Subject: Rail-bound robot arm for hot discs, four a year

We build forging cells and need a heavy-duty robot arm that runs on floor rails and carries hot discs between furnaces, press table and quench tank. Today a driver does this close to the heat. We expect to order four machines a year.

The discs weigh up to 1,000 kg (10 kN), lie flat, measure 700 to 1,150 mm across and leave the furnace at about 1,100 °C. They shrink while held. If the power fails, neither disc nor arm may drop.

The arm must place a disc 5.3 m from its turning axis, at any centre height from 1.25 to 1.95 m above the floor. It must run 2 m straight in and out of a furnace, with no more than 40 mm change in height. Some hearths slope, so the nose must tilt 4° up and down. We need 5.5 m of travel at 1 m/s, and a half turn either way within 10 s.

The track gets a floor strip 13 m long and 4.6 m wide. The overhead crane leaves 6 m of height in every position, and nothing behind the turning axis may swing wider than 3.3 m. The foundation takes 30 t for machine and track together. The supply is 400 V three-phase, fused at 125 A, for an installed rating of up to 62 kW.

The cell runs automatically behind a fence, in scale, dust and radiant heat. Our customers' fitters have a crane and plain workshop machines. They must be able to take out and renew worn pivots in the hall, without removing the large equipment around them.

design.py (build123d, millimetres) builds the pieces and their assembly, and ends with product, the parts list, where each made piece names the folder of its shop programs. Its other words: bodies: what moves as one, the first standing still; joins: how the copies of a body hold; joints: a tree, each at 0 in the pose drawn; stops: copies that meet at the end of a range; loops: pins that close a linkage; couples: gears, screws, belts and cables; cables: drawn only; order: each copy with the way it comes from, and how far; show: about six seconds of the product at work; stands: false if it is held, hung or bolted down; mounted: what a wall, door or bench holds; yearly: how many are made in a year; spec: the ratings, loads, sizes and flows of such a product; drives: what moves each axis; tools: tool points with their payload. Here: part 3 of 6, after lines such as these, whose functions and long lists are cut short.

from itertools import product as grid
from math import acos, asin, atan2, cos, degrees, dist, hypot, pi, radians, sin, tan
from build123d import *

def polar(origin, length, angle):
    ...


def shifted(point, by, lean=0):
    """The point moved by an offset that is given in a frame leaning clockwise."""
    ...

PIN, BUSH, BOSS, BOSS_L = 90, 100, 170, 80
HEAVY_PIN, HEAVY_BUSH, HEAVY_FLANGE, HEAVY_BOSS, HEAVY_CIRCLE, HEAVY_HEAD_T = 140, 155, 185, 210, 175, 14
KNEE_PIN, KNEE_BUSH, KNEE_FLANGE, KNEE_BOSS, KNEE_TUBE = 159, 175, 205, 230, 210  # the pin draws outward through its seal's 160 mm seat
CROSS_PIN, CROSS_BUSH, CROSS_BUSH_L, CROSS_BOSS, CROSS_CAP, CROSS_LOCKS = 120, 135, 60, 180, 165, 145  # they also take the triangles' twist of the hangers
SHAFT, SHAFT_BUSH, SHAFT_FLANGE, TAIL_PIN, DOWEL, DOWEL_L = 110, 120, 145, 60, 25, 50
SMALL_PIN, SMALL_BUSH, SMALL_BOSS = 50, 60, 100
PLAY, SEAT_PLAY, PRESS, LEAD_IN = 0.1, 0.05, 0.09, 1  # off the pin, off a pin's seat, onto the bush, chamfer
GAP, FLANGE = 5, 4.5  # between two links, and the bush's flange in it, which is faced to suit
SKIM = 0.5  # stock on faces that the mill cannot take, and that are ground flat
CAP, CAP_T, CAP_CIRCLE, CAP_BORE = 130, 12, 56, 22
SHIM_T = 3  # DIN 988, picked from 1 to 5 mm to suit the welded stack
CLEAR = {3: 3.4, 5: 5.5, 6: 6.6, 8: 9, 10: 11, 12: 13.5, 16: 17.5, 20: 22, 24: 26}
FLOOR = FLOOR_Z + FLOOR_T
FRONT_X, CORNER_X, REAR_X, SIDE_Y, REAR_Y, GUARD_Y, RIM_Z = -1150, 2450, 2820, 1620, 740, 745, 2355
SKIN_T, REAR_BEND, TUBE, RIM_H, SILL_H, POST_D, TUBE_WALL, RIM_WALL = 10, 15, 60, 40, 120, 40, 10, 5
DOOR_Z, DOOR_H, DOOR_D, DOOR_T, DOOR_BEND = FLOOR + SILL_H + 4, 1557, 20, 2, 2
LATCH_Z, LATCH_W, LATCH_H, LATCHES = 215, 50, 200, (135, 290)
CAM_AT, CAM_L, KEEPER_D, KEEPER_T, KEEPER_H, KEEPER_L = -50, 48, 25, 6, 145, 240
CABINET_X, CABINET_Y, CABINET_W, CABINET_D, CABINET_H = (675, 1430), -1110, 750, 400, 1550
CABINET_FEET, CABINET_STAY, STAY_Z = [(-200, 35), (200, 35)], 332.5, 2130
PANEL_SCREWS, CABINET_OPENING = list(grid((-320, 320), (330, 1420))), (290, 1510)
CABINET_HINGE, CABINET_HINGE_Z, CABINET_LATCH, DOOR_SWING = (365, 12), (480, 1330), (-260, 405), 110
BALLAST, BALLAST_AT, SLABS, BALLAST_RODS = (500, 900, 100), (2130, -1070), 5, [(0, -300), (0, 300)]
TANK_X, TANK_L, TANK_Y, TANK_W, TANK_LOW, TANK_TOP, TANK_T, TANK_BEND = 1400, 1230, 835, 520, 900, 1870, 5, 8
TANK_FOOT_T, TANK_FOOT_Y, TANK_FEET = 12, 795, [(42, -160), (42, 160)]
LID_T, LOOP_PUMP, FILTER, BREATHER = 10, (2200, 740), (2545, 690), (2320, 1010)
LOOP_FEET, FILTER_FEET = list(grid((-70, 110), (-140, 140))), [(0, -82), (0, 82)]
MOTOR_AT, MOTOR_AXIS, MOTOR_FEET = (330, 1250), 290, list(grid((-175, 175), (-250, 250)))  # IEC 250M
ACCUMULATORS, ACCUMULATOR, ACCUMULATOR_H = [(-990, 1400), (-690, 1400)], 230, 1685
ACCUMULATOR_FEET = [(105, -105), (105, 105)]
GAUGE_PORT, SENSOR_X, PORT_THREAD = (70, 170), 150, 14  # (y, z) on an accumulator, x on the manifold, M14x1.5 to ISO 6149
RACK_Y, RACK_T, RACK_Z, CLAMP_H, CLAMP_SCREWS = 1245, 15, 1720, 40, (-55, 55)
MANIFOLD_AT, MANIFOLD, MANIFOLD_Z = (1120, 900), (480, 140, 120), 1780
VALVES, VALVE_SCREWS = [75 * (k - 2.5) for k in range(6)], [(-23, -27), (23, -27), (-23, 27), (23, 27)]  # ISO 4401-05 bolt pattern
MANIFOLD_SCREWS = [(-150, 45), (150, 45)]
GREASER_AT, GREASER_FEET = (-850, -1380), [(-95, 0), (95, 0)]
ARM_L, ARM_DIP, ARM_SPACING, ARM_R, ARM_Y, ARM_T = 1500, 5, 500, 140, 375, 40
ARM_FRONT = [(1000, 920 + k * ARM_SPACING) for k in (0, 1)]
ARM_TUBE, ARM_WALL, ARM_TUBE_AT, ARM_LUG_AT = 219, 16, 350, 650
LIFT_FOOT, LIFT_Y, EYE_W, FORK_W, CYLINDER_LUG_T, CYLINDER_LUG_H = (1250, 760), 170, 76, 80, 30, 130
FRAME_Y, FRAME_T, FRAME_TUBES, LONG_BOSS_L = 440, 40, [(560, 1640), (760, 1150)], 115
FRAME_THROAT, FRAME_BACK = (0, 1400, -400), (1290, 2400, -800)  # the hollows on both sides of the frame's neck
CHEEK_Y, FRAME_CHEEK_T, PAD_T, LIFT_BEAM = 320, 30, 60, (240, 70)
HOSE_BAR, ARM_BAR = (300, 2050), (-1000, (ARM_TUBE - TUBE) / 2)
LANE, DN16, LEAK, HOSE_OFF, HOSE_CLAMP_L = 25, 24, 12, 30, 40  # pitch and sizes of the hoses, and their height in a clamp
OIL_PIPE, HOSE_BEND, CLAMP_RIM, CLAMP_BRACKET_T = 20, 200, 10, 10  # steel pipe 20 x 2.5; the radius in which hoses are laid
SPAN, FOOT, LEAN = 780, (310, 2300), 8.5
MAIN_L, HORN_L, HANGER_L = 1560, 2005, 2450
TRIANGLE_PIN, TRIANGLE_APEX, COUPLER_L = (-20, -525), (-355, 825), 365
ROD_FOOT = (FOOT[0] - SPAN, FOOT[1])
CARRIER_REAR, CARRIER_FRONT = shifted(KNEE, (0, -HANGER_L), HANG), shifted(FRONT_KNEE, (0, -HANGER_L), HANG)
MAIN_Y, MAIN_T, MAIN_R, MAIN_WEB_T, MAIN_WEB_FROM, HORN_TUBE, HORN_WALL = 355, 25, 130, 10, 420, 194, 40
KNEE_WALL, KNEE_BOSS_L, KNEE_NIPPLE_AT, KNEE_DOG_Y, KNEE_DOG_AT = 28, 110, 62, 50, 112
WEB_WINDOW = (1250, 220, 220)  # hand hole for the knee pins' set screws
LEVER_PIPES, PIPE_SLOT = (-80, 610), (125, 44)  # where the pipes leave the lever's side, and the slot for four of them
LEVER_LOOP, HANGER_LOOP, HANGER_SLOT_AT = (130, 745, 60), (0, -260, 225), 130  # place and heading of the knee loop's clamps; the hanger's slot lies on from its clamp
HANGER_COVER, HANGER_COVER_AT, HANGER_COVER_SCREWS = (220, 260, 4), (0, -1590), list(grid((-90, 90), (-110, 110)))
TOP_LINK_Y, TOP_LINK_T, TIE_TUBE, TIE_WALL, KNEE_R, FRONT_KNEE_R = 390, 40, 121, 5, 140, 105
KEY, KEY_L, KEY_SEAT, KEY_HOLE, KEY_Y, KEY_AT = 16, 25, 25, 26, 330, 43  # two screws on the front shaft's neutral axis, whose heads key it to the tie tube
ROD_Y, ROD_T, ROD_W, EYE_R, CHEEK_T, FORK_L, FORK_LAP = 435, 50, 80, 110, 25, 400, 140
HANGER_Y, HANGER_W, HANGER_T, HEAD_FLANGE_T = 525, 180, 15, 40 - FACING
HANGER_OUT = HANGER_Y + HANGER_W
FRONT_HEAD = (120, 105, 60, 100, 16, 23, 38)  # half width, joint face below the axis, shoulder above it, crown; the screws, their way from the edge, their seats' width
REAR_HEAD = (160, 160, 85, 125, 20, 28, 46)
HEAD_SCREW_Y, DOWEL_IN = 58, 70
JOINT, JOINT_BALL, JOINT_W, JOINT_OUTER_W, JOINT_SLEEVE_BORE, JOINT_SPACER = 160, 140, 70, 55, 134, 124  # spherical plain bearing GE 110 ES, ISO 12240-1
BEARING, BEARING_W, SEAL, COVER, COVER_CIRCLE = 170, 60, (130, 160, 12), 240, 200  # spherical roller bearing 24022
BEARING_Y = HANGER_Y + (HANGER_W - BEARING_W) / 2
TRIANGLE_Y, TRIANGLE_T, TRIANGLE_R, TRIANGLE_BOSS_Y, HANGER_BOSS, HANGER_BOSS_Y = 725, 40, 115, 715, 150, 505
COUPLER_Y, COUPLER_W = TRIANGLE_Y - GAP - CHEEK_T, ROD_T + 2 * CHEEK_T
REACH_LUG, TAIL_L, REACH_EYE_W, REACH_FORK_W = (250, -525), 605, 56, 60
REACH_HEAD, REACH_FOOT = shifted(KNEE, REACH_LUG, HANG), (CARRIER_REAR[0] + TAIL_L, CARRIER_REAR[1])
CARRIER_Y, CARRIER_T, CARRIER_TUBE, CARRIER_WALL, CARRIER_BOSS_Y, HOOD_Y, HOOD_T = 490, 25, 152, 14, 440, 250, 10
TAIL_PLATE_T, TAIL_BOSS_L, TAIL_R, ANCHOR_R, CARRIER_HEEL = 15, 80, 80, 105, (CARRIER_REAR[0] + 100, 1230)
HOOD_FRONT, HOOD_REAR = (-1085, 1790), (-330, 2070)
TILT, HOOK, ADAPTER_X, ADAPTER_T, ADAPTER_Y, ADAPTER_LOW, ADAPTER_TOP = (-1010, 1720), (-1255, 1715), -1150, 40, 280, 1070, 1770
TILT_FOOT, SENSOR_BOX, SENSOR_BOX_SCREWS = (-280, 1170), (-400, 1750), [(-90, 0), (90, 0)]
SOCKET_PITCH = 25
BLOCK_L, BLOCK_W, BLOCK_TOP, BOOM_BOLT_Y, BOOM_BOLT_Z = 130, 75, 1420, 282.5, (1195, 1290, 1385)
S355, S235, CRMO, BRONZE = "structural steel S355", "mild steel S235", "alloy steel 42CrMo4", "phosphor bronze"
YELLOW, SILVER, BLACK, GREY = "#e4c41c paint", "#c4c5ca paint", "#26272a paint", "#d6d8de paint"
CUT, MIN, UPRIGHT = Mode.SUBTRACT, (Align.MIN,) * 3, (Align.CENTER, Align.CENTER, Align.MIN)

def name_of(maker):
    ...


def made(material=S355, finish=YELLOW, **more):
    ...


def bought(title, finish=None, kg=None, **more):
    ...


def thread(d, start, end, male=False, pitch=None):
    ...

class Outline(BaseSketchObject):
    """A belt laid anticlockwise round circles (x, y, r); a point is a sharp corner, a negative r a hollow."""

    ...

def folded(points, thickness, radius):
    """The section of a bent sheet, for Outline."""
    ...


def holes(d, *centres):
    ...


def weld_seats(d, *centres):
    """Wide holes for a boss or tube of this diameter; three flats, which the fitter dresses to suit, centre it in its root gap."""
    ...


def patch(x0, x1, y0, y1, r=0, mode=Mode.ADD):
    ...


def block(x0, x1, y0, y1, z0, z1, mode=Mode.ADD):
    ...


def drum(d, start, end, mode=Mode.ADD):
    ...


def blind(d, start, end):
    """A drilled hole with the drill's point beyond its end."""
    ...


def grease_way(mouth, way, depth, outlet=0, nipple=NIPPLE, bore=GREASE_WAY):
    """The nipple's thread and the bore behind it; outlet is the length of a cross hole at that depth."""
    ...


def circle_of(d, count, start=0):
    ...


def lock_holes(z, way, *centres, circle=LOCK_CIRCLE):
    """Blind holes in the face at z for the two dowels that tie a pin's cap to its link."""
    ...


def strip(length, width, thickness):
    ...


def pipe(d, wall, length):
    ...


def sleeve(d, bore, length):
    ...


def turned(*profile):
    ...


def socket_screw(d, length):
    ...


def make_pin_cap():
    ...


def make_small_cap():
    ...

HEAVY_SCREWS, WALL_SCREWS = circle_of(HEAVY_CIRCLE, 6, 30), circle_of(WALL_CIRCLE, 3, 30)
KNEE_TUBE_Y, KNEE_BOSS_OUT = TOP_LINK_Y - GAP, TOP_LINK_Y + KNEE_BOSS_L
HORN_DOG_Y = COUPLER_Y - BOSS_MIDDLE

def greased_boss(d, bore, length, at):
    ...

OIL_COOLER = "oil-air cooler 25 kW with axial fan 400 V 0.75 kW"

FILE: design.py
@bought(OIL_COOLER, "#38393c paint", 11, material="steel")
def make_cooler_fan():
    with BuildPart() as fan:
        with BuildSketch(Plane.XZ):
            Outline((272, 0), (295, 0), (295, 5), (280, 5), (280, 55), (272, 55))
        revolve(axis=Axis.Z)
        with BuildSketch(Plane.XY.offset(50)):
            for radius in range(268, 80, -20):
                Circle(radius + 5)
                Circle(radius - 5, mode=CUT)
            with PolarLocations(170, 8):
                Rectangle(210, 8)
        extrude(amount=5)
        drum(150, (0, 0, -40), (0, 0, 130))
        with BuildSketch(Plane.XY.offset(10)), PolarLocations(165, 5):
            Trapezoid(190, 200, 73, rotation=90)
        extrude(amount=4)
    return fan.part


@made(S235)
def make_ballast_slab():
    with BuildPart() as slab:
        with BuildSketch():
            RectangleRounded(*BALLAST[:2], 20)
            holes(30, *BALLAST_RODS)
        extrude(amount=BALLAST[2])
    return slab.part


ROD_L = SLABS * BALLAST[2] + 60


@bought(f"ROD M24x{ROD_L}")
def make_tie_rod():
    return turned((0, -ROD_L), (24, -ROD_L), (24, 0), (0, 0))


# ---------------------------------------------------------------- power unit

TANK_LINE = [(10 - TANK_W / 2, TANK_TOP), (10 - TANK_W / 2, TANK_LOW), (0, TANK_LOW)]
SUCTION, MANHOLE, MANHOLE_D, SUCTION_OUT = (TANK_Y + 130, TANK_LOW + 80), (TANK_Y, 1450), 300, 190
LOOP_PORT, RETURN_PORT, LEAK_PORT, DUMP_PORT = (1590, 740), (2160, 1020), (1470, 800), (2050, 1020)
STUD, STUD_H, WIDE_PIPE, WIDE_PIPE_H, BAFFLE_X, BAFFLE_H = 33, 35, 48, 10, 1950, 600  # M33x2 and DN40
SHELF_T = 12


@made(S235)
def make_tank_shell():
    with BuildPart() as shell:
        with BuildSketch():
            Outline(*folded(TANK_LINE, TANK_T, TANK_BEND))
        extrude(amount=TANK_L)
    return shell.part


def tank_end(*ports):
    with BuildPart() as end:
        with BuildSketch():
            patch(TANK_Y - TANK_W / 2, TANK_Y + TANK_W / 2, FLOOR + TANK_FOOT_T, TANK_TOP)
            for d, at in ports:
                holes(d, at)
        extrude(amount=SKIN_T)
    return end.part


@made(S235)
def make_tank_front():
    return tank_end((50, SUCTION), (MANHOLE_D, MANHOLE))


@made(S235)
def make_tank_back():
    return tank_end((36, SUCTION))


@made(S235)
def make_tank_baffle():
    # Returning oil must rise over it to reach the pumps; its cut corners let the tank drain
    half, low = -TANK_LINE[0][0] - TANK_T / 2, TANK_LOW + TANK_T / 2
    with BuildPart() as baffle:
        with BuildSketch():
            Outline((30 - half, low), (half - 30, low), (half, low + 30), (half, low + BAFFLE_H), (-half, low + BAFFLE_H), (-half, low + 30))
        extrude(amount=TANK_T)
    return baffle.part


@bought("tank cleaning cover 350 with weld-on flange, seal and studs", YELLOW, 9, material="steel")
def make_cleaning_cover():
    with BuildPart() as cover:
        drum(MANHOLE_D + 50, (0, 0, 0), (0, 0, 28))
        drum(MANHOLE_D, (0, 0, 0), (0, 0, 20), CUT)
        with BuildSketch(Plane.XY.offset(28)), PolarLocations(MANHOLE_D / 2 + 12, 4):
            RegularPolygon(9, 6)
        extrude(amount=10)
    return cover.part


@bought("weld-on suction valve DN50 with elbow and hose tail", YELLOW, 4, material="steel")
def make_suction_valve():
    with BuildPart() as valve:
        drum(90, (0, 0, 0), (0, 0, 90))
        for d, mode in ((62, Mode.ADD), (50, CUT)):
            drum(d, (0, 0, 0), (0, 0, SUCTION_OUT + d / 2), mode)
            drum(d - 6, (0, 0, SUCTION_OUT), (-80, 0, SUCTION_OUT), mode)
        drum(20, (0, 40, 50), (0, 65, 50))
        block(-10, 10, 60, 66, 50, 170)
    return valve.part


def stud_fitting(d, bore, flats, stud, tube=0):
    with BuildPart() as fitting:
        with BuildSketch():
            RegularPolygon(flats / 2, 6, major_radius=False)
        extrude(amount=12)
        drum(d, (0, 0, -stud), (0, 0, STUD_H))
        drum(bore + 4, (0, 0, 0), (0, 0, -stud - tube))
        drum(bore, (0, 0, STUD_H), (0, 0, -stud - tube), CUT)
    return fitting.part


@bought("stud fitting ISO 8434-1 M33x2 with soft seal and 750 mm dip pipe", "zinc steel", 1.2, material="steel", threads=[thread(STUD, (0, 0, 0), (0, 0, -18), True)])
def make_dip_pipe():
    return stud_fitting(STUD, 24, 41, 18, 750)


@bought("weld-in tank connection DN40 with 750 mm dip pipe", YELLOW, 2.6, material="steel")
def make_wide_dip_pipe():
    return turned((43, -750), (WIDE_PIPE, -750), (WIDE_PIPE, 0), (70, 0), (70, WIDE_PIPE_H), (43, WIDE_PIPE_H))


@bought("stud fitting ISO 8434-1 M33x2 with soft seal, 400 bar", "zinc steel", 0.25, material="steel", threads=[thread(STUD, (0, 0, 0), (0, 0, -18), True)])
def make_gallery_fitting():
    return stud_fitting(STUD, 23, 41, 18)


@bought("stud fitting ISO 8434-1 M22x1.5 with soft seal, 400 bar", "zinc steel", 0.1, material="steel", threads=[thread(22, (0, 0, 0), (0, 0, -14), True)])
def make_work_fitting():
    return stud_fitting(22, 14, 27, 14)


@bought("screw plug M36x2 with seal", SILVER, 0.2, material="steel", threads=[thread(36, (0, 0, 0), (0, 0, -12), True)])
def make_screw_plug():
    with BuildPart() as plug:
        drum(36, (0, 0, -12), (0, 0, 0))
        drum(62, (0, 0, 0), (0, 0, 6))
        with BuildSketch(Plane.XY.offset(6)):
            RegularPolygon(18, 6, major_radius=False)
        extrude(amount=14)
    return plug.part


@made(S235)
def make_tank_foot():
    with BuildPart() as foot:
        with BuildSketch():
            patch(-10, 65, -200, 200, 8)
            holes(CLEAR[12], *TANK_FEET)
        extrude(amount=TANK_FOOT_T)
    return foot.part


LID_SCREWS = [shifted(LOOP_PUMP, p) for p in LOOP_FEET] + [shifted(FILTER, p) for p in FILTER_FEET]


@made(S235)
def make_tank_lid():
    with BuildPart() as lid:
        with BuildSketch():
            patch(TANK_X - SKIN_T, TANK_X + TANK_L + SKIN_T, TANK_Y - TANK_W / 2, TANK_Y + TANK_W / 2)
            holes(100, FILTER)
            holes(WIDE_PIPE + 1, LOOP_PORT, RETURN_PORT)
            holes(STUD, LEAK_PORT, DUMP_PORT)
            holes(36, BREATHER)
            holes(10, *LID_SCREWS)
        extrude(amount=LID_T)
    return lid.part


@made(S235)
def make_valve_shelf():
    with BuildPart() as shelf:
        with BuildSketch():
            patch(-MANIFOLD[0] / 2, TANK_X - SKIN_T - MANIFOLD_AT[0], -120, 120)
            holes(CLEAR[12], *MANIFOLD_SCREWS)
        extrude(amount=SHELF_T)
    return shelf.part


GALLERY, VALVE_PORT, WORK_BORE, WORK_STUD = 25, 11, 13, 22
P_GALLERY, T_GALLERY, WORK_X, WORK_Z = (0, 28), (-33, 78), -1.5, (94, 56)  # (y, z), (y, z), x, and z of A and B
P_PORT, T_PORT, WORK_PORTS = (16.7, 0), (-9.5, -23.8), [(1.6, 10.3), (1.6, -10.3)]  # ISO 4401-05


@made(S355, "blackened steel")
def make_manifold():
    length, width, height = MANIFOLD
    with BuildPart() as manifold:
        Box(*MANIFOLD, align=UPRIGHT)
        for y, z in (P_GALLERY, T_GALLERY):
            drum(GALLERY, (-length / 2, y, z), (length / 2, y, z), CUT)
            for k in (-1, 1):
                drum(STUD, (k * length / 2, y, z), (k * (length / 2 - 20), y, z), CUT)
        for x in VALVES:
            for (dx, y), z in zip((P_PORT, T_PORT, *WORK_PORTS), (P_GALLERY[1], T_GALLERY[1], *[z - WORK_BORE / 2 - 1 for z in WORK_Z])):
                blind(VALVE_PORT, (x + dx, y, height), (x + dx, y, z))
            for (_, y), z in zip(WORK_PORTS, WORK_Z):
                blind(WORK_BORE, (x + WORK_X, width / 2, z), (x + WORK_X, y + 1, z))
                drum(WORK_STUD, (x + WORK_X, width / 2, z), (x + WORK_X, width / 2 - 16, z), CUT)
            for dx, y in VALVE_SCREWS:
                drum(6, (x + dx, y, height), (x + dx, y, height - 13), CUT)
        for x, y in MANIFOLD_SCREWS:
            drum(12, (x, y, 0), (x, y, 22), CUT)
        blind(VALVE_PORT, (SENSOR_X, -width / 2, P_GALLERY[1]), (SENSOR_X, *P_GALLERY))
        drum(PORT_THREAD, (SENSOR_X, -width / 2, P_GALLERY[1]), (SENSOR_X, 14 - width / 2, P_GALLERY[1]), CUT)
    return manifold.part


SENSOR_L = 85


def port_stud(flats):
    with BuildPart() as stud:
        with BuildSketch():
            RegularPolygon(flats / 2, 6, major_radius=False)
        extrude(amount=12)
        drum(PORT_THREAD, (0, 0, 0), (0, 0, -11))
    return stud.part


@bought("pressure transmitter 0 to 400 bar, 24 V, 4 to 20 mA, stud M14x1.5 with O-ring, keyed M12 plug", "stainless steel", 0.15, material="stainless steel",
        threads=[thread(PORT_THREAD, (0, 0, 0), (0, 0, -11), True)])
def make_pressure_sensor():
    with BuildPart() as sensor:
        add(port_stud(24))
        drum(22, (0, 0, 12), (0, 0, SENSOR_L - 25))
        drum(14, (0, 0, SENSOR_L - 25), (0, 0, SENSOR_L))
    return sensor.part


@bought("pressure gauge 63, 0 to 400 bar, glycerine filled, back entry M14x1.5 with O-ring", "stainless steel", 0.25, material="stainless steel",
        threads=[thread(PORT_THREAD, (0, 0, 0), (0, 0, -11), True)])
def make_pressure_gauge():
    with BuildPart() as gauge:
        add(port_stud(19))
        add(turned((0, 12), (14, 12), (14, 18), (63, 18), (63, 42), (68, 42), (68, 50), (58, 50), (58, 48), (0, 48)))
    return gauge.part


@bought("screw plug M33x2 with soft seal, 400 bar", "zinc steel", 0.15, material="steel", threads=[thread(STUD, (0, 0, 0), (0, 0, -16), True)])
def make_gallery_plug():
    with BuildPart() as plug:
        drum(STUD, (0, 0, -16), (0, 0, 0))
        drum(40, (0, 0, 0), (0, 0, 6.5))
        with BuildSketch(Plane.XY.offset(6.5)):
            RegularPolygon(8.5, 6, major_radius=False)
        extrude(amount=-11, mode=CUT)
    return plug.part


@bought("pilot-operated proportional valve ISO 4401-05, 120 l/min at 10 bar and 250 at most, 350 bar, on-board amplifier 24 V 2 A", "#27365e paint", 7.5, material="cast iron")
def make_valve():
    with BuildPart() as valve:
        block(-35, 35, -52, 52, 0, 90)
        drum(60, (0, -150, 45), (0, 150, 45))
        block(-32, 32, 52, 150, 70, 150)
        drum(24, (0, 110, 150), (0, 110, 185))
        for x, y in VALVE_SCREWS:
            drum(CLEAR[6], (x, y, 0), (x, y, 30), CUT)
            drum(12, (x, y, 30), (x, y, 90), CUT)
    return valve.part


def finned_motor(d, start, end, height):
    """Ribbed frame, fan cowl and terminal box of a motor that lies along x; the cowl is beyond end."""
    way = 1 if end > start else -1
    with BuildSketch(Plane.YZ.offset(start)) as ribs:
        with Locations((0, height)):
            Circle(0.44 * d)
            with PolarLocations(0.45 * d, 24):
                Rectangle(0.1 * d, 0.025 * d)
    extrude(ribs.sketch, end - start)
    drum(d, (end, 0, height), (end + way * 0.35 * d, 0, height))
    block((start + end) / 2 - 0.25 * d, (start + end) / 2 + 0.25 * d, -0.2 * d, 0.2 * d, height, height + 0.68 * d)


BELL_BOLTS = circle_of(400, 4, 45)  # IEC flange FF400


MOTOR = "three-phase motor 55 kW, 400 V, 98 A, 1480 rpm, foot and flange, on damping rails"
PUMP = "variable axial piston pump 100 cm3, 200 bar, with bell housing, coupling, pressure filter, check valve and relief valve"
MOTOR_FACE, SHAFT_END, SHAFT_END_L = 420, 60, 140


def keyed_end(grow=0):
    Circle(SHAFT_END / 2 + grow)
    patch(0, SHAFT_END / 2 + 4 + grow, -9 - grow, 9 + grow)


@bought(MOTOR, "steel", 110, material="steel")
def make_motor_rotor():
    with BuildPart() as rotor:
        drum(75, (0, 0, 0), (0, 0, -120))
        drum(240, (0, 0, -100.1), (0, 0, -519.9))
        with BuildSketch():
            keyed_end()
        extrude(amount=SHAFT_END_L)
    return rotor.part


@bought(PUMP, "steel", 20, material="steel")
def make_pump_rotor():
    with BuildPart() as rotor:
        drum(130, (0, 0, 25), (0, 0, 170))
        drum(45, (0, 0, 170), (0, 0, 280))
        drum(140, (0, 0, 260.1), (0, 0, 379.9))
        with BuildSketch():
            keyed_end(0.02)
        extrude(amount=SHAFT_END_L + 5, mode=CUT)
    return rotor.part


@bought(MOTOR, YELLOW, 300, material="cast iron", threads=[thread(16, (MOTOR_FACE, y, MOTOR_AXIS + z), (390, y, MOTOR_AXIS + z)) for y, z in BELL_BOLTS])
def make_pump_motor():
    with BuildPart() as motor:
        finned_motor(440, 390, -290, MOTOR_AXIS)
        drum(450, (390, 0, MOTOR_AXIS), (MOTOR_FACE, 0, MOTOR_AXIS))
        for x in {x for x, _ in MOTOR_FEET}:
            block(x - 45, x + 45, -285, 285, 0, 50)
            block(x - 30, x + 30, -150, 150, 50, 170)
        for x, y in MOTOR_FEET:
            drum(CLEAR[20], (x, y, 0), (x, y, 50), CUT)
        drum(75.2, (MOTOR_FACE, 0, MOTOR_AXIS), (MOTOR_FACE - 120, 0, MOTOR_AXIS), CUT)
        drum(240.2, (MOTOR_FACE - 100, 0, MOTOR_AXIS), (MOTOR_FACE - 520, 0, MOTOR_AXIS), CUT)
        for y, z in BELL_BOLTS:
            drum(16, (MOTOR_FACE, y, MOTOR_AXIS + z), (390, y, MOTOR_AXIS + z), CUT)
    return motor.part


@bought(PUMP, YELLOW, 65, material="cast iron")
def make_main_pump():
    with BuildPart() as pump:
        with BuildSketch(Plane.XZ):
            Outline((150, 0), (225, 0), (225, 20), (165, 20), (125, 200), (110, 200), (110, 400), (0, 400), (0, 380), (70.1, 380), (70.1, 260), (22.6, 260), (22.6, 180), (112, 180))
        revolve(axis=Axis.Z)
        block(-95, 95, -95, 95, 400, 500)
        block(-45, 45, 95, 160, 260, 420)
        for x, y in BELL_BOLTS:
            drum(CLEAR[16], (x, y, 0), (x, y, 20), CUT)
    return pump.part


@bought("cooling and filter pump set 4 kW, 400 V, 8 A, 80 l/min", YELLOW, 62, material="aluminium")
def make_loop_pump():
    axis = 170
    with BuildPart() as pump:
        finned_motor(250, -130, 140, axis)
        drum(300, (-130, 0, axis), (-160, 0, axis))
        with Locations(Plane((-160, 0, axis), z_dir=(-1, 0, 0))):
            Cone(125, 75, 130, align=UPRIGHT)
        block(-430, -290, -70, 70, axis - 75, axis + 75)
        drum(70, (-360, 0, axis), (-360, 0, axis + 150))
        for x in {x for x, _ in LOOP_FEET}:
            block(x - 25, x + 25, -158, 158, 0, 10)
            block(x - 15, x + 15, -70, 70, 10, 100)
        for x, y in LOOP_FEET:
            drum(CLEAR[10], (x, y, 0), (x, y, 10), CUT)
    return pump.part


@bought("return filter 10 um, 250 l/min, with clogging switch 24 V", YELLOW, 7, material="aluminium")
def make_oil_filter():
    with BuildPart() as body:
        with BuildSketch():
            Circle(62)
            SlotOverall(196, 50, 90)
            holes(CLEAR[10], *FILTER_FEET)
        extrude(amount=10)
        drum(96, (0, 0, -300), (0, 0, 0))
        drum(116, (0, 0, 10), (0, 0, 290))
        block(-75, 65, -58, 58, 290, 370)
    return body.part

@bought("desiccant breather with level and temperature switch 24 V, standpipe M36x2", "white plastic", 2.5, threads=[thread(36, (0, 0, 0), (0, 0, -12), True)])
def make_breather():
    return turned((0, -12), (36, -12), (36, 0), (54, 0), (54, 20), (40, 20), (40, 380), (110, 390), (110, 535), (90, 545), (0, 545))


@bought("bladder accumulator 32 l, 330 bar, with stand and safety block, whose 24 V valve dumps the oil to the tank when the power is off", YELLOW, 95, material="steel",
        threads=[thread(PORT_THREAD, (0, *GAUGE_PORT), (0, GAUGE_PORT[0] - 14, GAUGE_PORT[1]))])
def make_accumulator():
    radius, top = ACCUMULATOR / 2, ACCUMULATOR_H - 85
    with BuildPart() as bottle:
        with BuildSketch(Plane.XZ):
            Outline((0, 0), (60, 0), (60, 230), (radius - 90, 330, 90), (radius - 90, top - 90, 90), (0, top))
        revolve(axis=Axis.Z)
        drum(105, (0, 0, top - 10), (0, 0, top + 25))
        drum(36, (0, 0, top), (0, 0, ACCUMULATOR_H))
        drum(30, (0, 0, GAUGE_PORT[1]), (0, *GAUGE_PORT))
        drum(PORT_THREAD, (0, *GAUGE_PORT), (0, GAUGE_PORT[0] - 14, GAUGE_PORT[1]), CUT)
        block(-125, 125, -125, 125, 0, 12)
        for x, y in ACCUMULATOR_FEET:
            drum(CLEAR[12], (x, y, 0), (x, y, 12), CUT)
    return bottle.part


@made(S235)
def make_bottle_rack():
    start, leg, top = FRONT_X + SKIN_T, ACCUMULATORS[1][0] + 150, RACK_Z + 80
    with BuildPart() as rack:
        with BuildSketch():
            Outline((start, top - 220), (leg - 100, top - 320, -100), (leg, FLOOR), (leg + 120, FLOOR), (leg + 60, top - 60, 60), (start, top))
            holes(CLEAR[12], *[(x + dx, RACK_Z) for (x, _), dx in grid(ACCUMULATORS, CLAMP_SCREWS)])
        extrude(amount=RACK_T)
    return rack.part


CLAMP_FOOT = RACK_Y + RACK_T - ACCUMULATORS[0][1]


@bought("accumulator clamp 230, rubber lined, with foot", "zinc steel", 1.8, material="steel", threads=[thread(12, (x, CLAMP_FOOT, 0), (x, CLAMP_FOOT + 16, 0)) for x in CLAMP_SCREWS])
def make_bottle_clamp():
    with BuildPart() as clamp:
        with BuildSketch():
            Circle(ACCUMULATOR / 2 + 6)
            patch(-75, 75, CLAMP_FOOT, -80)
            Circle(ACCUMULATOR / 2, mode=CUT)
        extrude(amount=CLAMP_H / 2, both=True)
        for x in CLAMP_SCREWS:
            drum(12, (x, CLAMP_FOOT, 0), (x, CLAMP_FOOT + 16, 0), CUT)
    return clamp.part


@bought("central grease pump 24 V 2 A, 8 l", "#3a3b3e plastic", 12)
def make_grease_pump():
    with BuildPart() as pump:
        block(-115, 115, -80, 80, 0, 12)
        block(-72, 72, -80, 80, 12, 170)
        drum(144, (0, 0, 170), (0, 0, 520))
        for x, y in GREASER_FEET:
            drum(CLEAR[12], (x, y, 0), (x, y, 12), CUT)
    return pump.part


# ---------------------------------------------------------------- cabinets

CABINET_T, PANEL_OFF, PANEL_T, CABINET_PORTS = 3, 23, 5, [(-170, 150), (170, 150)]
POLE_IN, TAB_T = 18, 3
CABINET_STAYS = [(k * CABINET_STAY, STAY_Z - FLOOR) for k in (-1, 1)]


@bought("floor-standing enclosure 750 x 1550 x 400, IP54, with hinge pins, door stops and cable entry brushes", GREY, 75, material="steel",
        threads=[thread(8, (x, -PANEL_OFF, z), (x, -8, z)) for x, z in PANEL_SCREWS] + [thread(12, (x, 0, z), (x, -22, z)) for x, z in CABINET_STAYS])
def make_cabinet():
    half, front, (low, high) = CABINET_W / 2, DOOR_T - CABINET_D, CABINET_OPENING
    rim, pivot = KEEPER_D + KEEPER_T - CABINET_D, (CABINET_HINGE[0], -CABINET_D - CABINET_HINGE[1])
    with BuildPart() as box:
        block(-half, half, front, 0, 0, CABINET_H)
        block(CABINET_T - half, half - CABINET_T, rim, -CABINET_T, CABINET_T, CABINET_H - CABINET_T, CUT)
        block(32 - half, half - 32, front, rim, low, high, CUT)
        block(CABINET_LATCH[0] - 30, CABINET_LATCH[0] + 30, rim - KEEPER_T, rim, low, low + 40)
        block(-250, 250, 0, 60, 0, 12)
        for x, y in CABINET_FEET:
            drum(CLEAR[12], (x, y, 0), (x, y, 12), CUT)
        for x, z in PANEL_SCREWS:
            drum(20, (x, 0, z), (x, -PANEL_OFF, z))
            drum(8, (x, -8, z), (x, -PANEL_OFF, z), CUT)
        for x, z in CABINET_STAYS:
            drum(28, (x, 0, z), (x, -22, z))
            drum(12, (x, 0, z), (x, -22, z), CUT)
        for z in CABINET_HINGE_Z:
            drum(18, (*pivot, z - 40), (*pivot, z))
            drum(10, (*pivot, z), (*pivot, z + 35))
            block(pivot[0] + 3, half, pivot[1], front, z - 40, z - 1)
            with BuildSketch(Plane.XY.offset(z - 40)):  # the open door rests against this lug
                Outline(*[shifted(pivot, p, -DOOR_SWING) for p in ((0, -4), (0, 4), (-12, CABINET_HINGE[1]), (-28, CABINET_HINGE[1]), (-28, 4))])
            extrude(amount=39)
        for x, z in CABINET_PORTS:
            drum(150, (x, 0, z), (x, -CABINET_T, z), CUT)
    return box.part


def cabinet_door(*spindles):
    """The outer face lies on z = 0."""
    x, out = CABINET_HINGE
    with BuildPart() as leaf:
        with BuildSketch():
            patch(-CABINET_W / 2, x, CABINET_OPENING[0] - 18, CABINET_H - 10, 4)
            with Locations((0, 440), (0, 1380)), GridLocations(1, 20, 1, 7):
                Rectangle(160, 10, mode=CUT)
            with Locations(CABINET_LATCH):
                Rectangle(LATCH_W, LATCH_H, mode=CUT)
        extrude(amount=-DOOR_T)
        for p in spindles:
            drum(36, (*p, 0), (*p, -10))
            drum(22, (*p, 0), (*p, -10), CUT)
        for z in CABINET_HINGE_Z:
            drum(18, (x, z, out), (x, z + 40, out))
            block(x - 12, x - 4, z + 1, z + 40, 0, out)
            drum(10.1, (x, z, out), (x, z + 40, out), CUT)
    return leaf.part


CABINET_DOOR = "enclosure door 750 x 1270 on lift-off hinges, with gasket, earth stud, filter fan 24 V 20 W and outlet grille"
MAIN_SWITCH_AT = (-220, 780)


@bought(CABINET_DOOR, GREY, 17, material="steel")
def make_cabinet_door():
    return cabinet_door()


@bought(f"{CABINET_DOOR}, with a boss for the main switch", GREY, 17, material="steel", threads=[thread(22, (*MAIN_SWITCH_AT, 0), (*MAIN_SWITCH_AT, -10))])
def make_switch_door():
    return cabinet_door(MAIN_SWITCH_AT)


@bought("door-coupling rotary handle for the main switch, takes three padlocks, locks the door when on", "#c0201c plastic", 0.3, threads=[thread(22, (0, 0, 0), (0, 0, -12), True, 1.5)])
def make_switch_handle():
    with BuildPart() as handle:
        with BuildSketch():
            RectangleRounded(90, 90, 10)
        extrude(amount=12)
        drum(44, (0, 0, 12), (0, 0, 28))
        block(-11, 11, -85, 22, 28, 44)
        drum(22, (0, 0, 0), (0, 0, -12))
        drum(18, (0, 0, -12), (0, 0, -28))
        drum(13, (0, 0, -28), (0, 0, -10), CUT)
        drum(9, (-11, -60, 36), (11, -60, 36), CUT)
    return handle.part


def module(width, height, depth):
    """A panel-mounted unit: housing, terminal rows above and below, and two fixing tabs."""
    with BuildPart() as unit:
        block(-width / 2, width / 2, -height / 2, height / 2, 0, 0.6 * depth)
        block(-width / 2, width / 2, 2 * POLE_IN - height / 2, height / 2 - 2 * POLE_IN, 0, depth)
        block(-15, 15, -height / 2 - 20, height / 2 + 20, 0, TAB_T)
        with BuildSketch(Plane.XY.offset(0.6 * depth)), GridLocations(18, height - 2 * POLE_IN, min(width // 20, 12), 2):
            Rectangle(9, 9)
        extrude(amount=-10, mode=CUT)
        for k in (-1, 1):
            drum(CLEAR[5], (0, k * (height / 2 + 11), 0), (0, k * (height / 2 + 11), TAB_T), CUT)
    return unit.part


MODULES = {"Main switch": (140, 220, 110), "Contactor": (120, 170, 150), "Soft starter": (210, 320, 220), "Motor starter": (60, 160, 110), "Power supply": (130, 140, 130),
           "Terminal strip": (500, 100, 60), "Controller": (300, 150, 130), "Safety controller": (140, 150, 120), "Axis controller": (260, 150, 130),
           "Supply breaker": (60, 100, 80), "Brake contactor": (60, 100, 90), "Speed monitor": (90, 100, 120)}


@bought("main circuit breaker 400 V 160 A, 3 poles, with rotary drive and door shaft", "#55585c plastic", 3.4)
def make_main_switch():
    with BuildPart() as switch:
        add(module(*MODULES["Main switch"]))
        drum(10, (0, 0, MODULES["Main switch"][2]), (0, 0, CABINET_D - PANEL_OFF - PANEL_T - 14))
    return switch.part


@bought("contactor 400 V 115 A, coil 24 V, mirror contacts", "#70747a plastic", 3.5)
def make_contactor():
    return module(*MODULES["Contactor"])


@bought("soft starter 400 V 55 kW with overload relay", "#3c4046 plastic", 9)
def make_soft_starter():
    return module(*MODULES["Soft starter"])


@bought("motor starter 400 V, 1 to 10 A, with short-circuit and overload trip", "#70747a plastic", 0.8)
def make_motor_starter():
    return module(*MODULES["Motor starter"])


@bought("power supply 3 x 400 V to 24 V 40 A, fused outputs", "aluminium", 2.5)
def make_power_supply():
    return module(*MODULES["Power supply"])


@bought("circuit breaker 400 V 6 A, 3 poles", "#d0d2d0 plastic", 0.4)
def make_supply_breaker():
    return module(*MODULES["Supply breaker"])


@bought("pair of safety contactors 24 V 25 A, mirror contacts", "#70747a plastic", 0.6)
def make_brake_contactor():
    return module(*MODULES["Brake contactor"])


@bought("terminal strip with earth bar", "#9a9c98 plastic", 1.5)
def make_terminal_strip():
    return module(*MODULES["Terminal strip"])


@bought("programmable controller 24 V with fieldbus, inputs and outputs", "#3c4046 plastic", 2)
def make_controller():
    return module(*MODULES["Controller"])


@bought("safety controller 24 V, two-channel stop inputs", "#e0c020 plastic", 0.8)
def make_safety_controller():
    return module(*MODULES["Safety controller"])


@bought("safe speed monitor 24 V for two sin/cos encoders, SIL 2, safely limited speed, two-channel output", "#e0c020 plastic", 0.4)
def make_speed_monitor():
    return module(*MODULES["Speed monitor"])


@bought("hydraulic axis controller 24 V, 6 axes, SSI inputs", "#3c5a78 plastic", 1.5)
def make_axis_controller():
    return module(*MODULES["Axis controller"])


POWER_LAYOUT = [(make_main_switch, *MAIN_SWITCH_AT), (make_contactor, -40, 780), (make_contactor, 110, 780), (make_soft_starter, 170, 1200),
                (make_motor_starter, -240, 1200), (make_motor_starter, -160, 1200), (make_power_supply, -30, 1200), (make_supply_breaker, 260, 780), (make_terminal_strip, 0, 450)]
CONTROL_LAYOUT = [(make_controller, -110, 1250), (make_safety_controller, 180, 1250), (make_axis_controller, -130, 900),
                  *[(make_brake_contactor, x, 670) for x in (-270, -190, -110)], (make_speed_monitor, -210, 1075), (make_terminal_strip, 0, 450)]
BOARD_AT, BOARD, BOARD_T, BOARD_HOLES, BOARD_OFF = (170, 900), (160, 100), 1.6, list(grid((-74, 0, 74), (-44, 44))), 10

CHANNELS, CHANNEL_PITCH, BOARD_ROW = 8, 16, 34
BRAKE_GROUPS = {"travel brakes": (1, 4), "slew brakes": (5, 6), "dump valves": (7, 8)}  # first and last channel behind each pair of contactors


def channel_x(k):
    return CHANNEL_PITCH * (k - (CHANNELS + 1) / 2)


def module_screws(maker, x, z):
    return [(x, z + k * (MODULES[name_of(maker)][1] / 2 + 11)) for k in (-1, 1)]


def panel(layout, *more):
    with BuildPart() as plate:
        with BuildSketch():
            patch(-338, 338, 300, 1450, 5)
            holes(CLEAR[8], *PANEL_SCREWS)
            holes(5, *[p for entry in layout for p in module_screws(*entry)])
            if more:
                holes(3, *more)
        extrude(amount=PANEL_T)
    return plate.part


@made(S235, "zinc steel")
def make_power_panel():
    return panel(POWER_LAYOUT)


@made(S235, "zinc steel")
def make_control_panel():
    return panel(CONTROL_LAYOUT, *[shifted(BOARD_AT, p) for p in BOARD_HOLES])


@made("FR4", "green")
def make_brake_board():
    """Fuses, quenches and shows the release coils of the travel and slew brakes and the coils of the accumulators' dump valves, in three separately switched groups."""
    with BuildPart() as board:
        with BuildSketch():
            Rectangle(*BOARD)
            holes(3.2, *BOARD_HOLES)
        extrude(amount=BOARD_T)
    return board.part


@bought("spacer sleeve 3.2 x 6 x 10, polyamide", "white plastic", 0.001)
def make_board_spacer():
    return pipe(6, 1.4, BOARD_OFF)


@bought("ISO4762 M3x16")
def make_board_screw():
    return socket_screw(3, 16)


# ---------------------------------------------------------------- lift arms and lifting frame

@made()
def make_arm_plate():
    with BuildPart() as plate:
        with BuildSketch():
            Outline((0, 0, ARM_R), (-ARM_L, 0, ARM_R))
            weld_seats(HEAVY_BOSS, (0, 0), (-ARM_L, 0))
            holes(20, (-ARM_TUBE_AT, 0))  # vents the tube
        extrude(amount=ARM_T)
    return plate.part


@made()
def make_arm_tube():
    return pipe(ARM_TUBE, ARM_WALL, 2 * ARM_Y)


@made()
def make_arm_lug():
    with BuildPart() as lug:
        with BuildSketch():
            Outline((-ARM_TUBE_AT, 0, ARM_R), (-ARM_LUG_AT, 0, 62))
            weld_seats(ARM_TUBE, (-ARM_TUBE_AT, 0))
            holes(SMALL_PIN, (-ARM_LUG_AT, 0))
        extrude(amount=CYLINDER_LUG_T)
    return lug.part


@made()
def make_frame_plate():
    with BuildPart() as plate:
        with BuildSketch():
            Outline((FOOT[0], FOOT[1] + 30, 150), (ROD_FOOT[0] + 70, FOOT[1] + 180), (*ROD_FOOT, 130), (-110, 1880, 80), FRAME_THROAT, (660, 1020, 100),
                    (*ARM_FRONT[0], ARM_R), (*ARM_FRONT[1], ARM_R), FRAME_BACK)
            weld_seats(BOSS, FOOT)
            holes(BUSH, ROD_FOOT)
            holes(HEAVY_PIN, *ARM_FRONT)
            holes(12, *[shifted(at, p) for at, p in grid(ARM_FRONT, HEAVY_SCREWS)])
            holes(60, *FRAME_TUBES)  # vents the tubes
            holes(30, HOSE_BAR)
        extrude(amount=FRAME_T)
    return plate.part


@made()
def make_frame_cheek():
    with BuildPart() as cheek:
        with BuildSketch():
            Outline(*[(*p, ARM_R - 15) for p in ARM_FRONT], *[(*p, ARM_TUBE / 2 + 35) for p in FRAME_TUBES])
            holes(HEAVY_PIN, *ARM_FRONT)
            weld_seats(ARM_TUBE, *FRAME_TUBES)
        extrude(amount=FRAME_CHEEK_T)
    return cheek.part


@made()
def make_frame_tube():
    return pipe(ARM_TUBE, ARM_WALL, 2 * FRAME_Y)


@made(S235)
def make_hose_bar():
    return pipe(TUBE, TUBE_WALL, 2 * FRAME_Y)


@made(S235)
def make_arm_bar():
    return pipe(TUBE, TUBE_WALL, 2 * ARM_Y)


def hose_clamp(lanes):
    """The hoses run along x, side by side, above its weld plate on z = 0."""
    half = lanes * LANE / 2
    with BuildPart() as clamp:
        with BuildSketch(Plane.YZ):
            patch(-half - CLAMP_RIM, half + CLAMP_RIM, 0, 2 * HOSE_OFF)
            patch(-half, half, HOSE_OFF - LANE / 2, HOSE_OFF + LANE / 2, 10, CUT)
        extrude(amount=HOSE_CLAMP_L / 2, both=True)
    return clamp.part


@bought("split hose clamp for 7 lines, rubber lined, on a weld plate", YELLOW, 1.1, material="steel")
def make_wide_hose_clamp():
    return hose_clamp(7)


@bought("split hose clamp for 4 lines, rubber lined, on a weld plate", YELLOW, 0.7, material="steel")
def make_hose_clamp():
    return hose_clamp(4)


CLAMP_HALF, LOOP_Y = 2 * LANE + CLAMP_RIM, (MAIN_Y + MAIN_T + HANGER_Y) / 2  # the knee loops lie midway between the lever and the hangers
HANGER_LANES_Y = HANGER_OUT - HANGER_T - GAP - CLAMP_HALF


@made()
def make_loop_bracket():
    # Stands out from the lever's side or the rear hanger, and carries a clamp of the knee loop
    return strip(HANGER_Y - LOOP_Y + CLAMP_HALF, HOSE_CLAMP_L + 2 * CLAMP_RIM, CLAMP_BRACKET_T)


@made()
def make_carrier_bracket():
    # Stands out from the carrier's side, and carries the clamp of a foot loop or a reach cylinder's hoses
    return strip(HANGER_LANES_Y + CLAMP_HALF - CARRIER_Y - CARRIER_T, HOSE_CLAMP_L + 2 * CLAMP_RIM, CLAMP_BRACKET_T)


# ---------------------------------------------------------------- main lever, rods and top link

HORN_TIP = (110, HORN_L - 10)
SEAM_AT, SEAM_T, SEAM_W = MAIN_L - 30, 12, 28
UPPER_WEB_L = 400


@made()
def make_main_side():
    with BuildPart() as side:
        with BuildSketch():
            Outline((0, 0, MAIN_R), (MAIN_R, MAIN_L), HORN_TIP, (-HORN_TIP[0], HORN_TIP[1]), (-MAIN_R, MAIN_L))
            weld_seats(BOSS, (0, 0))
            weld_seats(KNEE_TUBE, (0, MAIN_L))
            weld_seats(HORN_TUBE, (0, HORN_L))
            with Locations(LEVER_PIPES):
                SlotOverall(*PIPE_SLOT, 90, mode=CUT)
        extrude(amount=MAIN_T)
    return side.part


@made()
def make_lower_web():
    return strip(SEAM_AT - MAIN_WEB_FROM, 2 * MAIN_Y, MAIN_WEB_T)


@made()
def make_front_web():
    at, height, width = WEB_WINDOW
    with BuildPart() as web:
        add(make_lower_web())
        with BuildSketch(), Locations((at - MAIN_WEB_FROM, 0)):
            RectangleRounded(height, width, 40)
        extrude(amount=MAIN_WEB_T, mode=CUT)
    return web.part


@made()
def make_knee_tube():
    # Carries the knee pins' bending across the lever
    with BuildPart() as tube:
        add(pipe(KNEE_TUBE, (KNEE_TUBE - KNEE_PIN) / 2, 2 * KNEE_TUBE_Y))
        for z in (KNEE_TUBE_Y - KNEE_DOG_Y, KNEE_TUBE_Y + KNEE_DOG_Y):
            drum(20, (-KNEE_TUBE / 2, 0, z), (0, 0, z), CUT)
    return tube.part


@made()
def make_upper_web():
    return strip(UPPER_WEB_L, 2 * MAIN_Y, MAIN_WEB_T)


@made()
def make_web_stiffener():
    # The webs are butt-welded to it right through, with ground toes, and carry the lever's bending past the knee
    return strip(SEAM_W, 2 * MAIN_Y, SEAM_T)


@made()
def make_horn_tube():
    # The couplers bend it to 85 MPa at the lever's sides, where the toes of its welds are ground (FAT 100)
    half = COUPLER_Y - GAP
    with BuildPart() as tube:
        add(pipe(HORN_TUBE, HORN_WALL, 2 * half))
        for z in (half - HORN_DOG_Y, half + HORN_DOG_Y):
            drum(20, (-HORN_TUBE / 2, 0, z), (0, 0, z), CUT)
    return tube.part


@made()
def make_horn_plug():
    d = HORN_TUBE - 2 * HORN_WALL - 2 * PLAY  # turned to suit the tube's bore
    with BuildPart() as plug:
        add(sleeve(d, PIN, BOSS_L))
        drum(CLEAR[20], (0, d / 2, BOSS_L / 2), (0, 0, BOSS_L / 2), CUT)
    return plug.part


@made()
def make_top_link():
    with BuildPart() as link:
        with BuildSketch():
            Outline((0, 0, KNEE_R), (-450, 1300, -1215), (-SPAN, 0, FRONT_KNEE_R), (-450, -1300, -1215))
            weld_seats(KNEE_BOSS, (0, 0))
            holes(SHAFT, (-SPAN, 0))
        extrude(amount=TOP_LINK_T)
    return link.part


@made()
def make_tie_tube():
    with BuildPart() as tube:
        add(pipe(TIE_TUBE, TIE_WALL, 2 * TOP_LINK_Y))
        for z in (TOP_LINK_Y - KEY_Y, TOP_LINK_Y + KEY_Y):
            drum(KEY_HOLE, (-TIE_TUBE / 2, 0, z), (0, 0, z), CUT)
    return tube.part


@made()
def make_levelling_rod():
    with BuildPart() as rod:
        with BuildSketch():
            Outline((ROD_W / 2, FORK_L - FORK_LAP), (ROD_W / 2 + 200, MAIN_L - 250, -200), (0, MAIN_L, EYE_R), (-ROD_W / 2 - 200, MAIN_L - 250, -200), (-ROD_W / 2, FORK_L - FORK_LAP))
            holes(SHAFT_BUSH, (0, MAIN_L))
        extrude(amount=ROD_T)
        grease_way((0, MAIN_L + EYE_R, ROD_T / 2), (0, -1, 0), EYE_R - SHAFT_BUSH / 2)
    return rod.part


@made()
def make_fork_cheek():
    with BuildPart() as cheek:
        with BuildSketch():
            Outline((0, 0, EYE_R), (ROD_W / 2 + 210, 260, -200), (ROD_W / 2 + 10, FORK_L), (-ROD_W / 2 - 10, FORK_L), (-ROD_W / 2 - 210, 260, -200))
            holes(PIN, (0, 0))
        extrude(amount=CHEEK_T)
        lock_holes(CHEEK_T, -1)
    return cheek.part


ROD_SPACER_L = HANGER_Y - ROD_Y - ROD_T - 2 * GAP


@made()
def make_rod_spacer():
    return sleeve(SHAFT_FLANGE, SHAFT + 0.2, ROD_SPACER_L)


# ---------------------------------------------------------------- hangers, triangles and couplers

def head_screws(head):
    half, *_, inset, _ = head
    return list(grid((inset - half, half - inset), (-HEAD_SCREW_Y, HEAD_SCREW_Y)))


def head_dowels(head):
    return [(k * (head[0] - DOWEL_IN), 0) for k in (-1, 1)]


def hanger_head(head, bore):
    half, joint, shoulder, crown, screw, _, seat = head
    with BuildPart() as piece:
        with BuildSketch():
            patch(-half, half, -joint, shoulder)
            patch(seat - half, half - seat, -joint, shoulder + SKIM)  # left standing between the screws' ground seats
            Circle(crown)
            Circle(bore / 2, mode=CUT)
        extrude(amount=HANGER_W)
        for x, z in head_screws(head):
            drum(CLEAR[screw], (x, shoulder, HANGER_W / 2 + z), (x, -joint, HANGER_W / 2 + z), CUT)
        for x, _ in head_dowels(head):
            blind(DOWEL, (x, -joint, HANGER_W / 2), (x, DOWEL_L / 2 - joint, HANGER_W / 2))
    return piece.part


COVER_SCREWS = circle_of(COVER_CIRCLE, 6, 30)


@made()
def make_front_head():
    return hanger_head(FRONT_HEAD, JOINT)


@made()
def make_rear_head():
    with BuildPart() as head:
        add(hanger_head(REAR_HEAD, BEARING))
        for x, y in COVER_SCREWS:
            drum(12, (x, y, 0), (x, y, 28), CUT)
            drum(12, (x, y, HANGER_W), (x, y, HANGER_W - 28), CUT)
        grease_way((-REAR_HEAD[0], 0, HANGER_W / 2), (1, 0, 0), REAR_HEAD[0] - BEARING / 2)  # into the bearing's groove
    return head.part


def head_flange(head):
    with BuildPart() as flange:
        with BuildSketch():
            Rectangle(2 * head[0], HANGER_W)
            holes(head[4], *head_screws(head))
        extrude(amount=HEAD_FLANGE_T)
        for x, y in head_dowels(head):
            blind(DOWEL, (x, y, HEAD_FLANGE_T), (x, y, HEAD_FLANGE_T - DOWEL_L / 2))
    return flange.part


@made()
def make_front_flange():
    return head_flange(FRONT_HEAD)


@made()
def make_rear_flange():
    return head_flange(REAR_HEAD)


def hanger_side(head, lug):
    half, top = head[0], -head[1] - HEAD_FLANGE_T
    ear = [(half + 60, REACH_LUG[1] - 190, -60), (*REACH_LUG, 70), (half + 60, REACH_LUG[1] + 190, -60)] if lug else []
    with BuildPart() as side:
        with BuildSketch():
            Outline((0, -HANGER_L, half), *ear, (half, top), (-half, top))
            weld_seats(CROSS_BOSS, (0, -HANGER_L))
            weld_seats(HANGER_BOSS, TRIANGLE_PIN)
            if lug:
                holes(SMALL_PIN, REACH_LUG)
        extrude(amount=HANGER_T)
    return side.part


@made()
def make_front_hanger_side():
    return hanger_side(FRONT_HEAD, lug=False)


@made()
def make_rear_hanger_side():
    with BuildPart() as side:
        add(hanger_side(REAR_HEAD, lug=True))
        with BuildSketch(), Locations(polar(HANGER_LOOP, HANGER_SLOT_AT, HANGER_LOOP[2])):
            SlotOverall(*PIPE_SLOT, HANGER_LOOP[2])
        extrude(amount=HANGER_T, mode=CUT)
    return side.part


@made()
def make_rear_hanger_face():
    with BuildPart() as face:
        add(hanger_side(REAR_HEAD, lug=True))
        with BuildSketch(), Locations(HANGER_COVER_AT):
            RectangleRounded(HANGER_COVER[0] - 80, HANGER_COVER[1] - 80, 20)
        extrude(amount=HANGER_T, mode=CUT)
        with Locations((*HANGER_COVER_AT, HANGER_T)), Locations(*HANGER_COVER_SCREWS):
            Hole(4, HANGER_T)
    return face.part


@made(S235)
def make_hanger_cover():
    """Over the hand hole at which the foot loop's hoses are screwed to the hanger's pipes."""
    with BuildPart() as cover:
        with BuildSketch():
            RectangleRounded(*HANGER_COVER[:2], 10)
            holes(CLEAR[8], *HANGER_COVER_SCREWS)
        extrude(amount=HANGER_COVER[2])
    return cover.part


@made()
def make_front_hanger_strip():
    return strip(HANGER_L - FRONT_HEAD[1] - HEAD_FLANGE_T, HANGER_W - 2 * HANGER_T, HANGER_T)


@made()
def make_rear_hanger_strip():
    return strip(HANGER_L - REAR_HEAD[1] - HEAD_FLANGE_T, HANGER_W - 2 * HANGER_T, HANGER_T)


@made()
def make_hanger_boss():
    with BuildPart() as boss:
        add(sleeve(HANGER_BOSS, PIN, TRIANGLE_BOSS_Y - GAP - HANGER_BOSS_Y))
        lock_holes(0, 1)
    return boss.part


@made()
def make_wide_boss():
    return sleeve(CROSS_BOSS, CROSS_BUSH, HANGER_W)


LUG_BOSS_L = (HANGER_W - REACH_FORK_W) / 2 - HANGER_T


@made()
def make_lug_boss():
    return sleeve(SMALL_BOSS, SMALL_PIN, LUG_BOSS_L)


PLAIN_BEARING = "spherical plain bearing GE 110 ES-2RS, 110 x 160 x 70, sealed, greased through its inner ring"
JOINT_SLEEVE_L, JOINT_SPACER_L = (HANGER_W - JOINT_OUTER_W) / 2, (HANGER_W - JOINT_W) / 2 + GAP


@bought(PLAIN_BEARING, "blackened steel", 2.5, material="steel")
def make_joint_inner():
    with BuildPart() as ring:
        with BuildSketch(Plane.XZ):
            Circle(JOINT_BALL / 2)
            patch(SHAFT / 2, JOINT, -JOINT_W / 2, JOINT_W / 2, mode=Mode.INTERSECT)
        revolve(axis=Axis.Z)
    return ring.part


@bought(PLAIN_BEARING, "blackened steel", 2.3, material="steel")
def make_joint_outer():
    """It follows the front shaft's bending, so that the head bears evenly."""
    with BuildPart() as ring:
        with BuildSketch(Plane.XZ):
            patch(SHAFT / 2, JOINT / 2, -JOINT_OUTER_W / 2, JOINT_OUTER_W / 2)
            Circle((JOINT_BALL + PLAY) / 2, mode=CUT)
        revolve(axis=Axis.Z)
    return ring.part


@made()
def make_joint_sleeve():
    # Pressed into the front head from each side, up to the bearing's outer ring
    return sleeve(JOINT + PRESS, JOINT_SLEEVE_BORE, JOINT_SLEEVE_L)


@made(finish="steel")
def make_joint_spacer():
    return sleeve(JOINT_SPACER, SHAFT + 0.2, JOINT_SPACER_L)


ROLLER_BEARING = "spherical roller bearing 24022 W33, 110 x 170 x 60, with grease groove"


def raceway(grow):
    return [(146 + grow, 0), (158 + grow, BEARING_W / 3), (158 + grow, 2 * BEARING_W / 3), (146 + grow, BEARING_W)]


@bought(ROLLER_BEARING, "steel", 3.2)
def make_bearing_inner():
    return turned((SHAFT, 0), (126, 0), (126, 2), (147, 2), *raceway(0)[1:3], (147, BEARING_W - 2), (126, BEARING_W - 2), (126, BEARING_W), (SHAFT, BEARING_W))


@bought(ROLLER_BEARING, "steel", 1.7)
def make_bearing_outer():
    return turned((BEARING, 0), (BEARING, BEARING_W), *raceway(0.1)[::-1])


def bearing_cover(closed):
    """The closed one leaves room for the shim with which it nips the outer ring."""
    c, spigot, bore = LEAD_IN, BEARING_Y - HANGER_Y - SHIM_T * closed, SEAL[1]
    middle = [(0, CAP_T), (0, 0), (bore, 0)] if closed else [(bore + 2 * c, CAP_T), (bore, CAP_T - c)]
    with BuildPart() as cover:
        add(turned((bore, -spigot), (BEARING - PLAY - 2 * c, -spigot), (BEARING - PLAY, c - spigot), (BEARING - PLAY, 0), (COVER, 0), (COVER, CAP_T - c), (COVER - 2 * c, CAP_T), *middle))
        with Locations(*[(*p, CAP_T) for p in COVER_SCREWS]):
            CounterSinkHole(CLEAR[12] / 2, 13.45, CAP_T, 90)
    return cover.part


@made()
def make_bearing_cover():
    return bearing_cover(closed=True)


@made()
def make_seal_cover():
    return bearing_cover(closed=False)


@bought("shaft seal 130 x 160 x 12, FKM", "black rubber", 0.08)
def make_shaft_seal():
    return turned((SEAL[0], 0), (SEAL[0] + 6, 0), (SEAL[0] + 6, 9), (SEAL[1] - 6, 9), (SEAL[1] - 6, 0), (SEAL[1], 0), (SEAL[1], SEAL[2]), (SEAL[0] + 2, SEAL[2]))


@made()
def make_triangle():
    apex = (SPAN + TRIANGLE_APEX[0], TRIANGLE_APEX[1])
    with BuildPart() as plate:
        with BuildSketch():
            Outline((0, 0, TRIANGLE_R), (SPAN, 0, TRIANGLE_R), (*apex, TRIANGLE_R))
            Outline((255, 165, 55), (540, 165, 55), (apex[0], 480, 32), mode=CUT)
            weld_seats(BOSS, (0, 0), (SPAN, 0))
            holes(BUSH, apex)
        extrude(amount=TRIANGLE_T)
    return plate.part


@made()
def make_coupler_cheek():
    with BuildPart() as cheek:
        with BuildSketch():
            Outline((0, 0, 105), (COUPLER_L / 2, -300, -235), (COUPLER_L, 0, 105), (COUPLER_L / 2, 300, -235))
            holes(PIN, (0, 0))
            holes(BUSH, (COUPLER_L, 0))
        extrude(amount=CHEEK_T)
        lock_holes(CHEEK_T, -1)
    return cheek.part


@made()
def make_coupler_core():
    with BuildPart() as core:
        with BuildSketch():
            Outline((COUPLER_L, 0, 105), (COUPLER_L - 130, 68), (COUPLER_L - 130, -68))
            holes(BUSH, (COUPLER_L, 0))
        extrude(amount=ROD_T)
    return core.part


# ---------------------------------------------------------------- carrier and adapter

@made()
def make_carrier_side():
    with BuildPart() as side:
        with BuildSketch():
            Outline((FRONT_X + 40, 1270, 40), CARRIER_HEEL, (*REACH_FOOT, TAIL_R), (-300, 1550, 100), (FRONT_X + 50, 1600, 50))
            weld_seats(CROSS_BOSS, CARRIER_FRONT, CARRIER_REAR)
            weld_seats(SMALL_BOSS, REACH_FOOT)
        extrude(amount=CARRIER_T)
    return side.part


@made()
def make_tail_plate():
    # With the carrier's side it forks the hanger, so that the cylinder bears on both alike
    with BuildPart() as plate:
        with BuildSketch():
            Outline((*CARRIER_FRONT, 105), (*CARRIER_REAR, 150), (*REACH_FOOT, 70), (*CARRIER_REAR, 150))
            holes(CROSS_PIN, CARRIER_FRONT, CARRIER_REAR)
            weld_seats(SMALL_BOSS, REACH_FOOT)
        extrude(amount=TAIL_PLATE_T)
        lock_holes(TAIL_PLATE_T, -1, CARRIER_FRONT, CARRIER_REAR, circle=CROSS_LOCKS)
    return plate.part


@made()
def make_hood_side():
    with BuildPart() as side:
        with BuildSketch():
            Outline((*CARRIER_FRONT, 115), (*CARRIER_REAR, 115), HOOD_REAR, HOOD_FRONT, (HOOD_FRONT[0], TILT[1] - 60))
            weld_seats(CARRIER_TUBE, CARRIER_FRONT, CARRIER_REAR)
            weld_seats(SMALL_BOSS, TILT)
            holes(8, *[shifted(SENSOR_BOX, p) for p in SENSOR_BOX_SCREWS])
        extrude(amount=CARRIER_T)
    return side.part


@bought("fieldbus sensor box 24 V, IP67, six keyed M12 sockets", "#3c4046 plastic", 0.5)
def make_sensor_box():
    with BuildPart() as box:
        block(-100, 100, -30, 30, 0, 4)
        block(-78, 78, -30, 30, 4, 30)
        with Locations((0, 0, 30)), GridLocations(SOCKET_PITCH, 1, 6, 1):
            Cylinder(8, 10, align=UPRIGHT)
        for x, y in SENSOR_BOX_SCREWS:
            drum(CLEAR[8], (x, y, 0), (x, y, 4), CUT)
    return box.part


@made()
def make_hood():
    return strip(dist(HOOD_FRONT, HOOD_REAR), 2 * (HOOD_Y + CARRIER_T), HOOD_T)


@made()
def make_carrier_tube():
    return pipe(CARRIER_TUBE, CARRIER_WALL, 2 * CARRIER_BOSS_Y)


@made()
def make_tilt_anchor():
    with BuildPart() as plate:
        with BuildSketch():
            Outline((*CARRIER_FRONT, ANCHOR_R), (TILT_FOOT[0] - 125, 1232, -60), (*TILT_FOOT, 60), (*CARRIER_REAR, ANCHOR_R))
            weld_seats(CARRIER_TUBE, CARRIER_FRONT, CARRIER_REAR)
            holes(SMALL_PIN, TILT_FOOT)
        extrude(amount=CYLINDER_LUG_T)
    return plate.part


TILT_BOSS_L = 75


@made()
def make_tilt_boss():
    return greased_boss(SMALL_BOSS, SMALL_BUSH, TILT_BOSS_L, TILT_BOSS_L / 2)


@made()
def make_tail_boss():
    return sleeve(SMALL_BOSS, TAIL_PIN, TAIL_BOSS_L)


BOOM_BOLTS = list(grid((-BOOM_BOLT_Y, BOOM_BOLT_Y), BOOM_BOLT_Z))
ADAPTER_STEP = BLOCK_TOP + 10


@made(finish=SILVER)
def make_adapter_face():
    half = [(325, ADAPTER_LOW), (325, ADAPTER_STEP), (ADAPTER_Y, ADAPTER_STEP), (ADAPTER_Y, ADAPTER_TOP)]
    with BuildPart() as face:
        with BuildSketch():
            Outline(*half, *[(-y, z) for y, z in half[::-1]])
            patch(-130, 130, 1380, 1600, 40, CUT)  # hose way
            holes(24, *BOOM_BOLTS)
        extrude(amount=ADAPTER_T)
    return face.part


@made(finish=SILVER)
def make_adapter_side():
    back = ADAPTER_X + ADAPTER_T
    with BuildPart() as side:
        with BuildSketch():
            Outline((back, ADAPTER_LOW), (back + 60, ADAPTER_LOW), (back + 280, 1430, -200), (*TILT, 75), (*HOOK, 75), (ADAPTER_X, ADAPTER_STEP), (back, ADAPTER_STEP))
            holes(SMALL_PIN, TILT, HOOK)
        extrude(amount=CARRIER_T)
    return side.part


@made(finish=SILVER)
def make_grey_cap():
    return make_small_cap()


@made(finish=SILVER)
def make_tong_cap():
    return make_pin_cap()
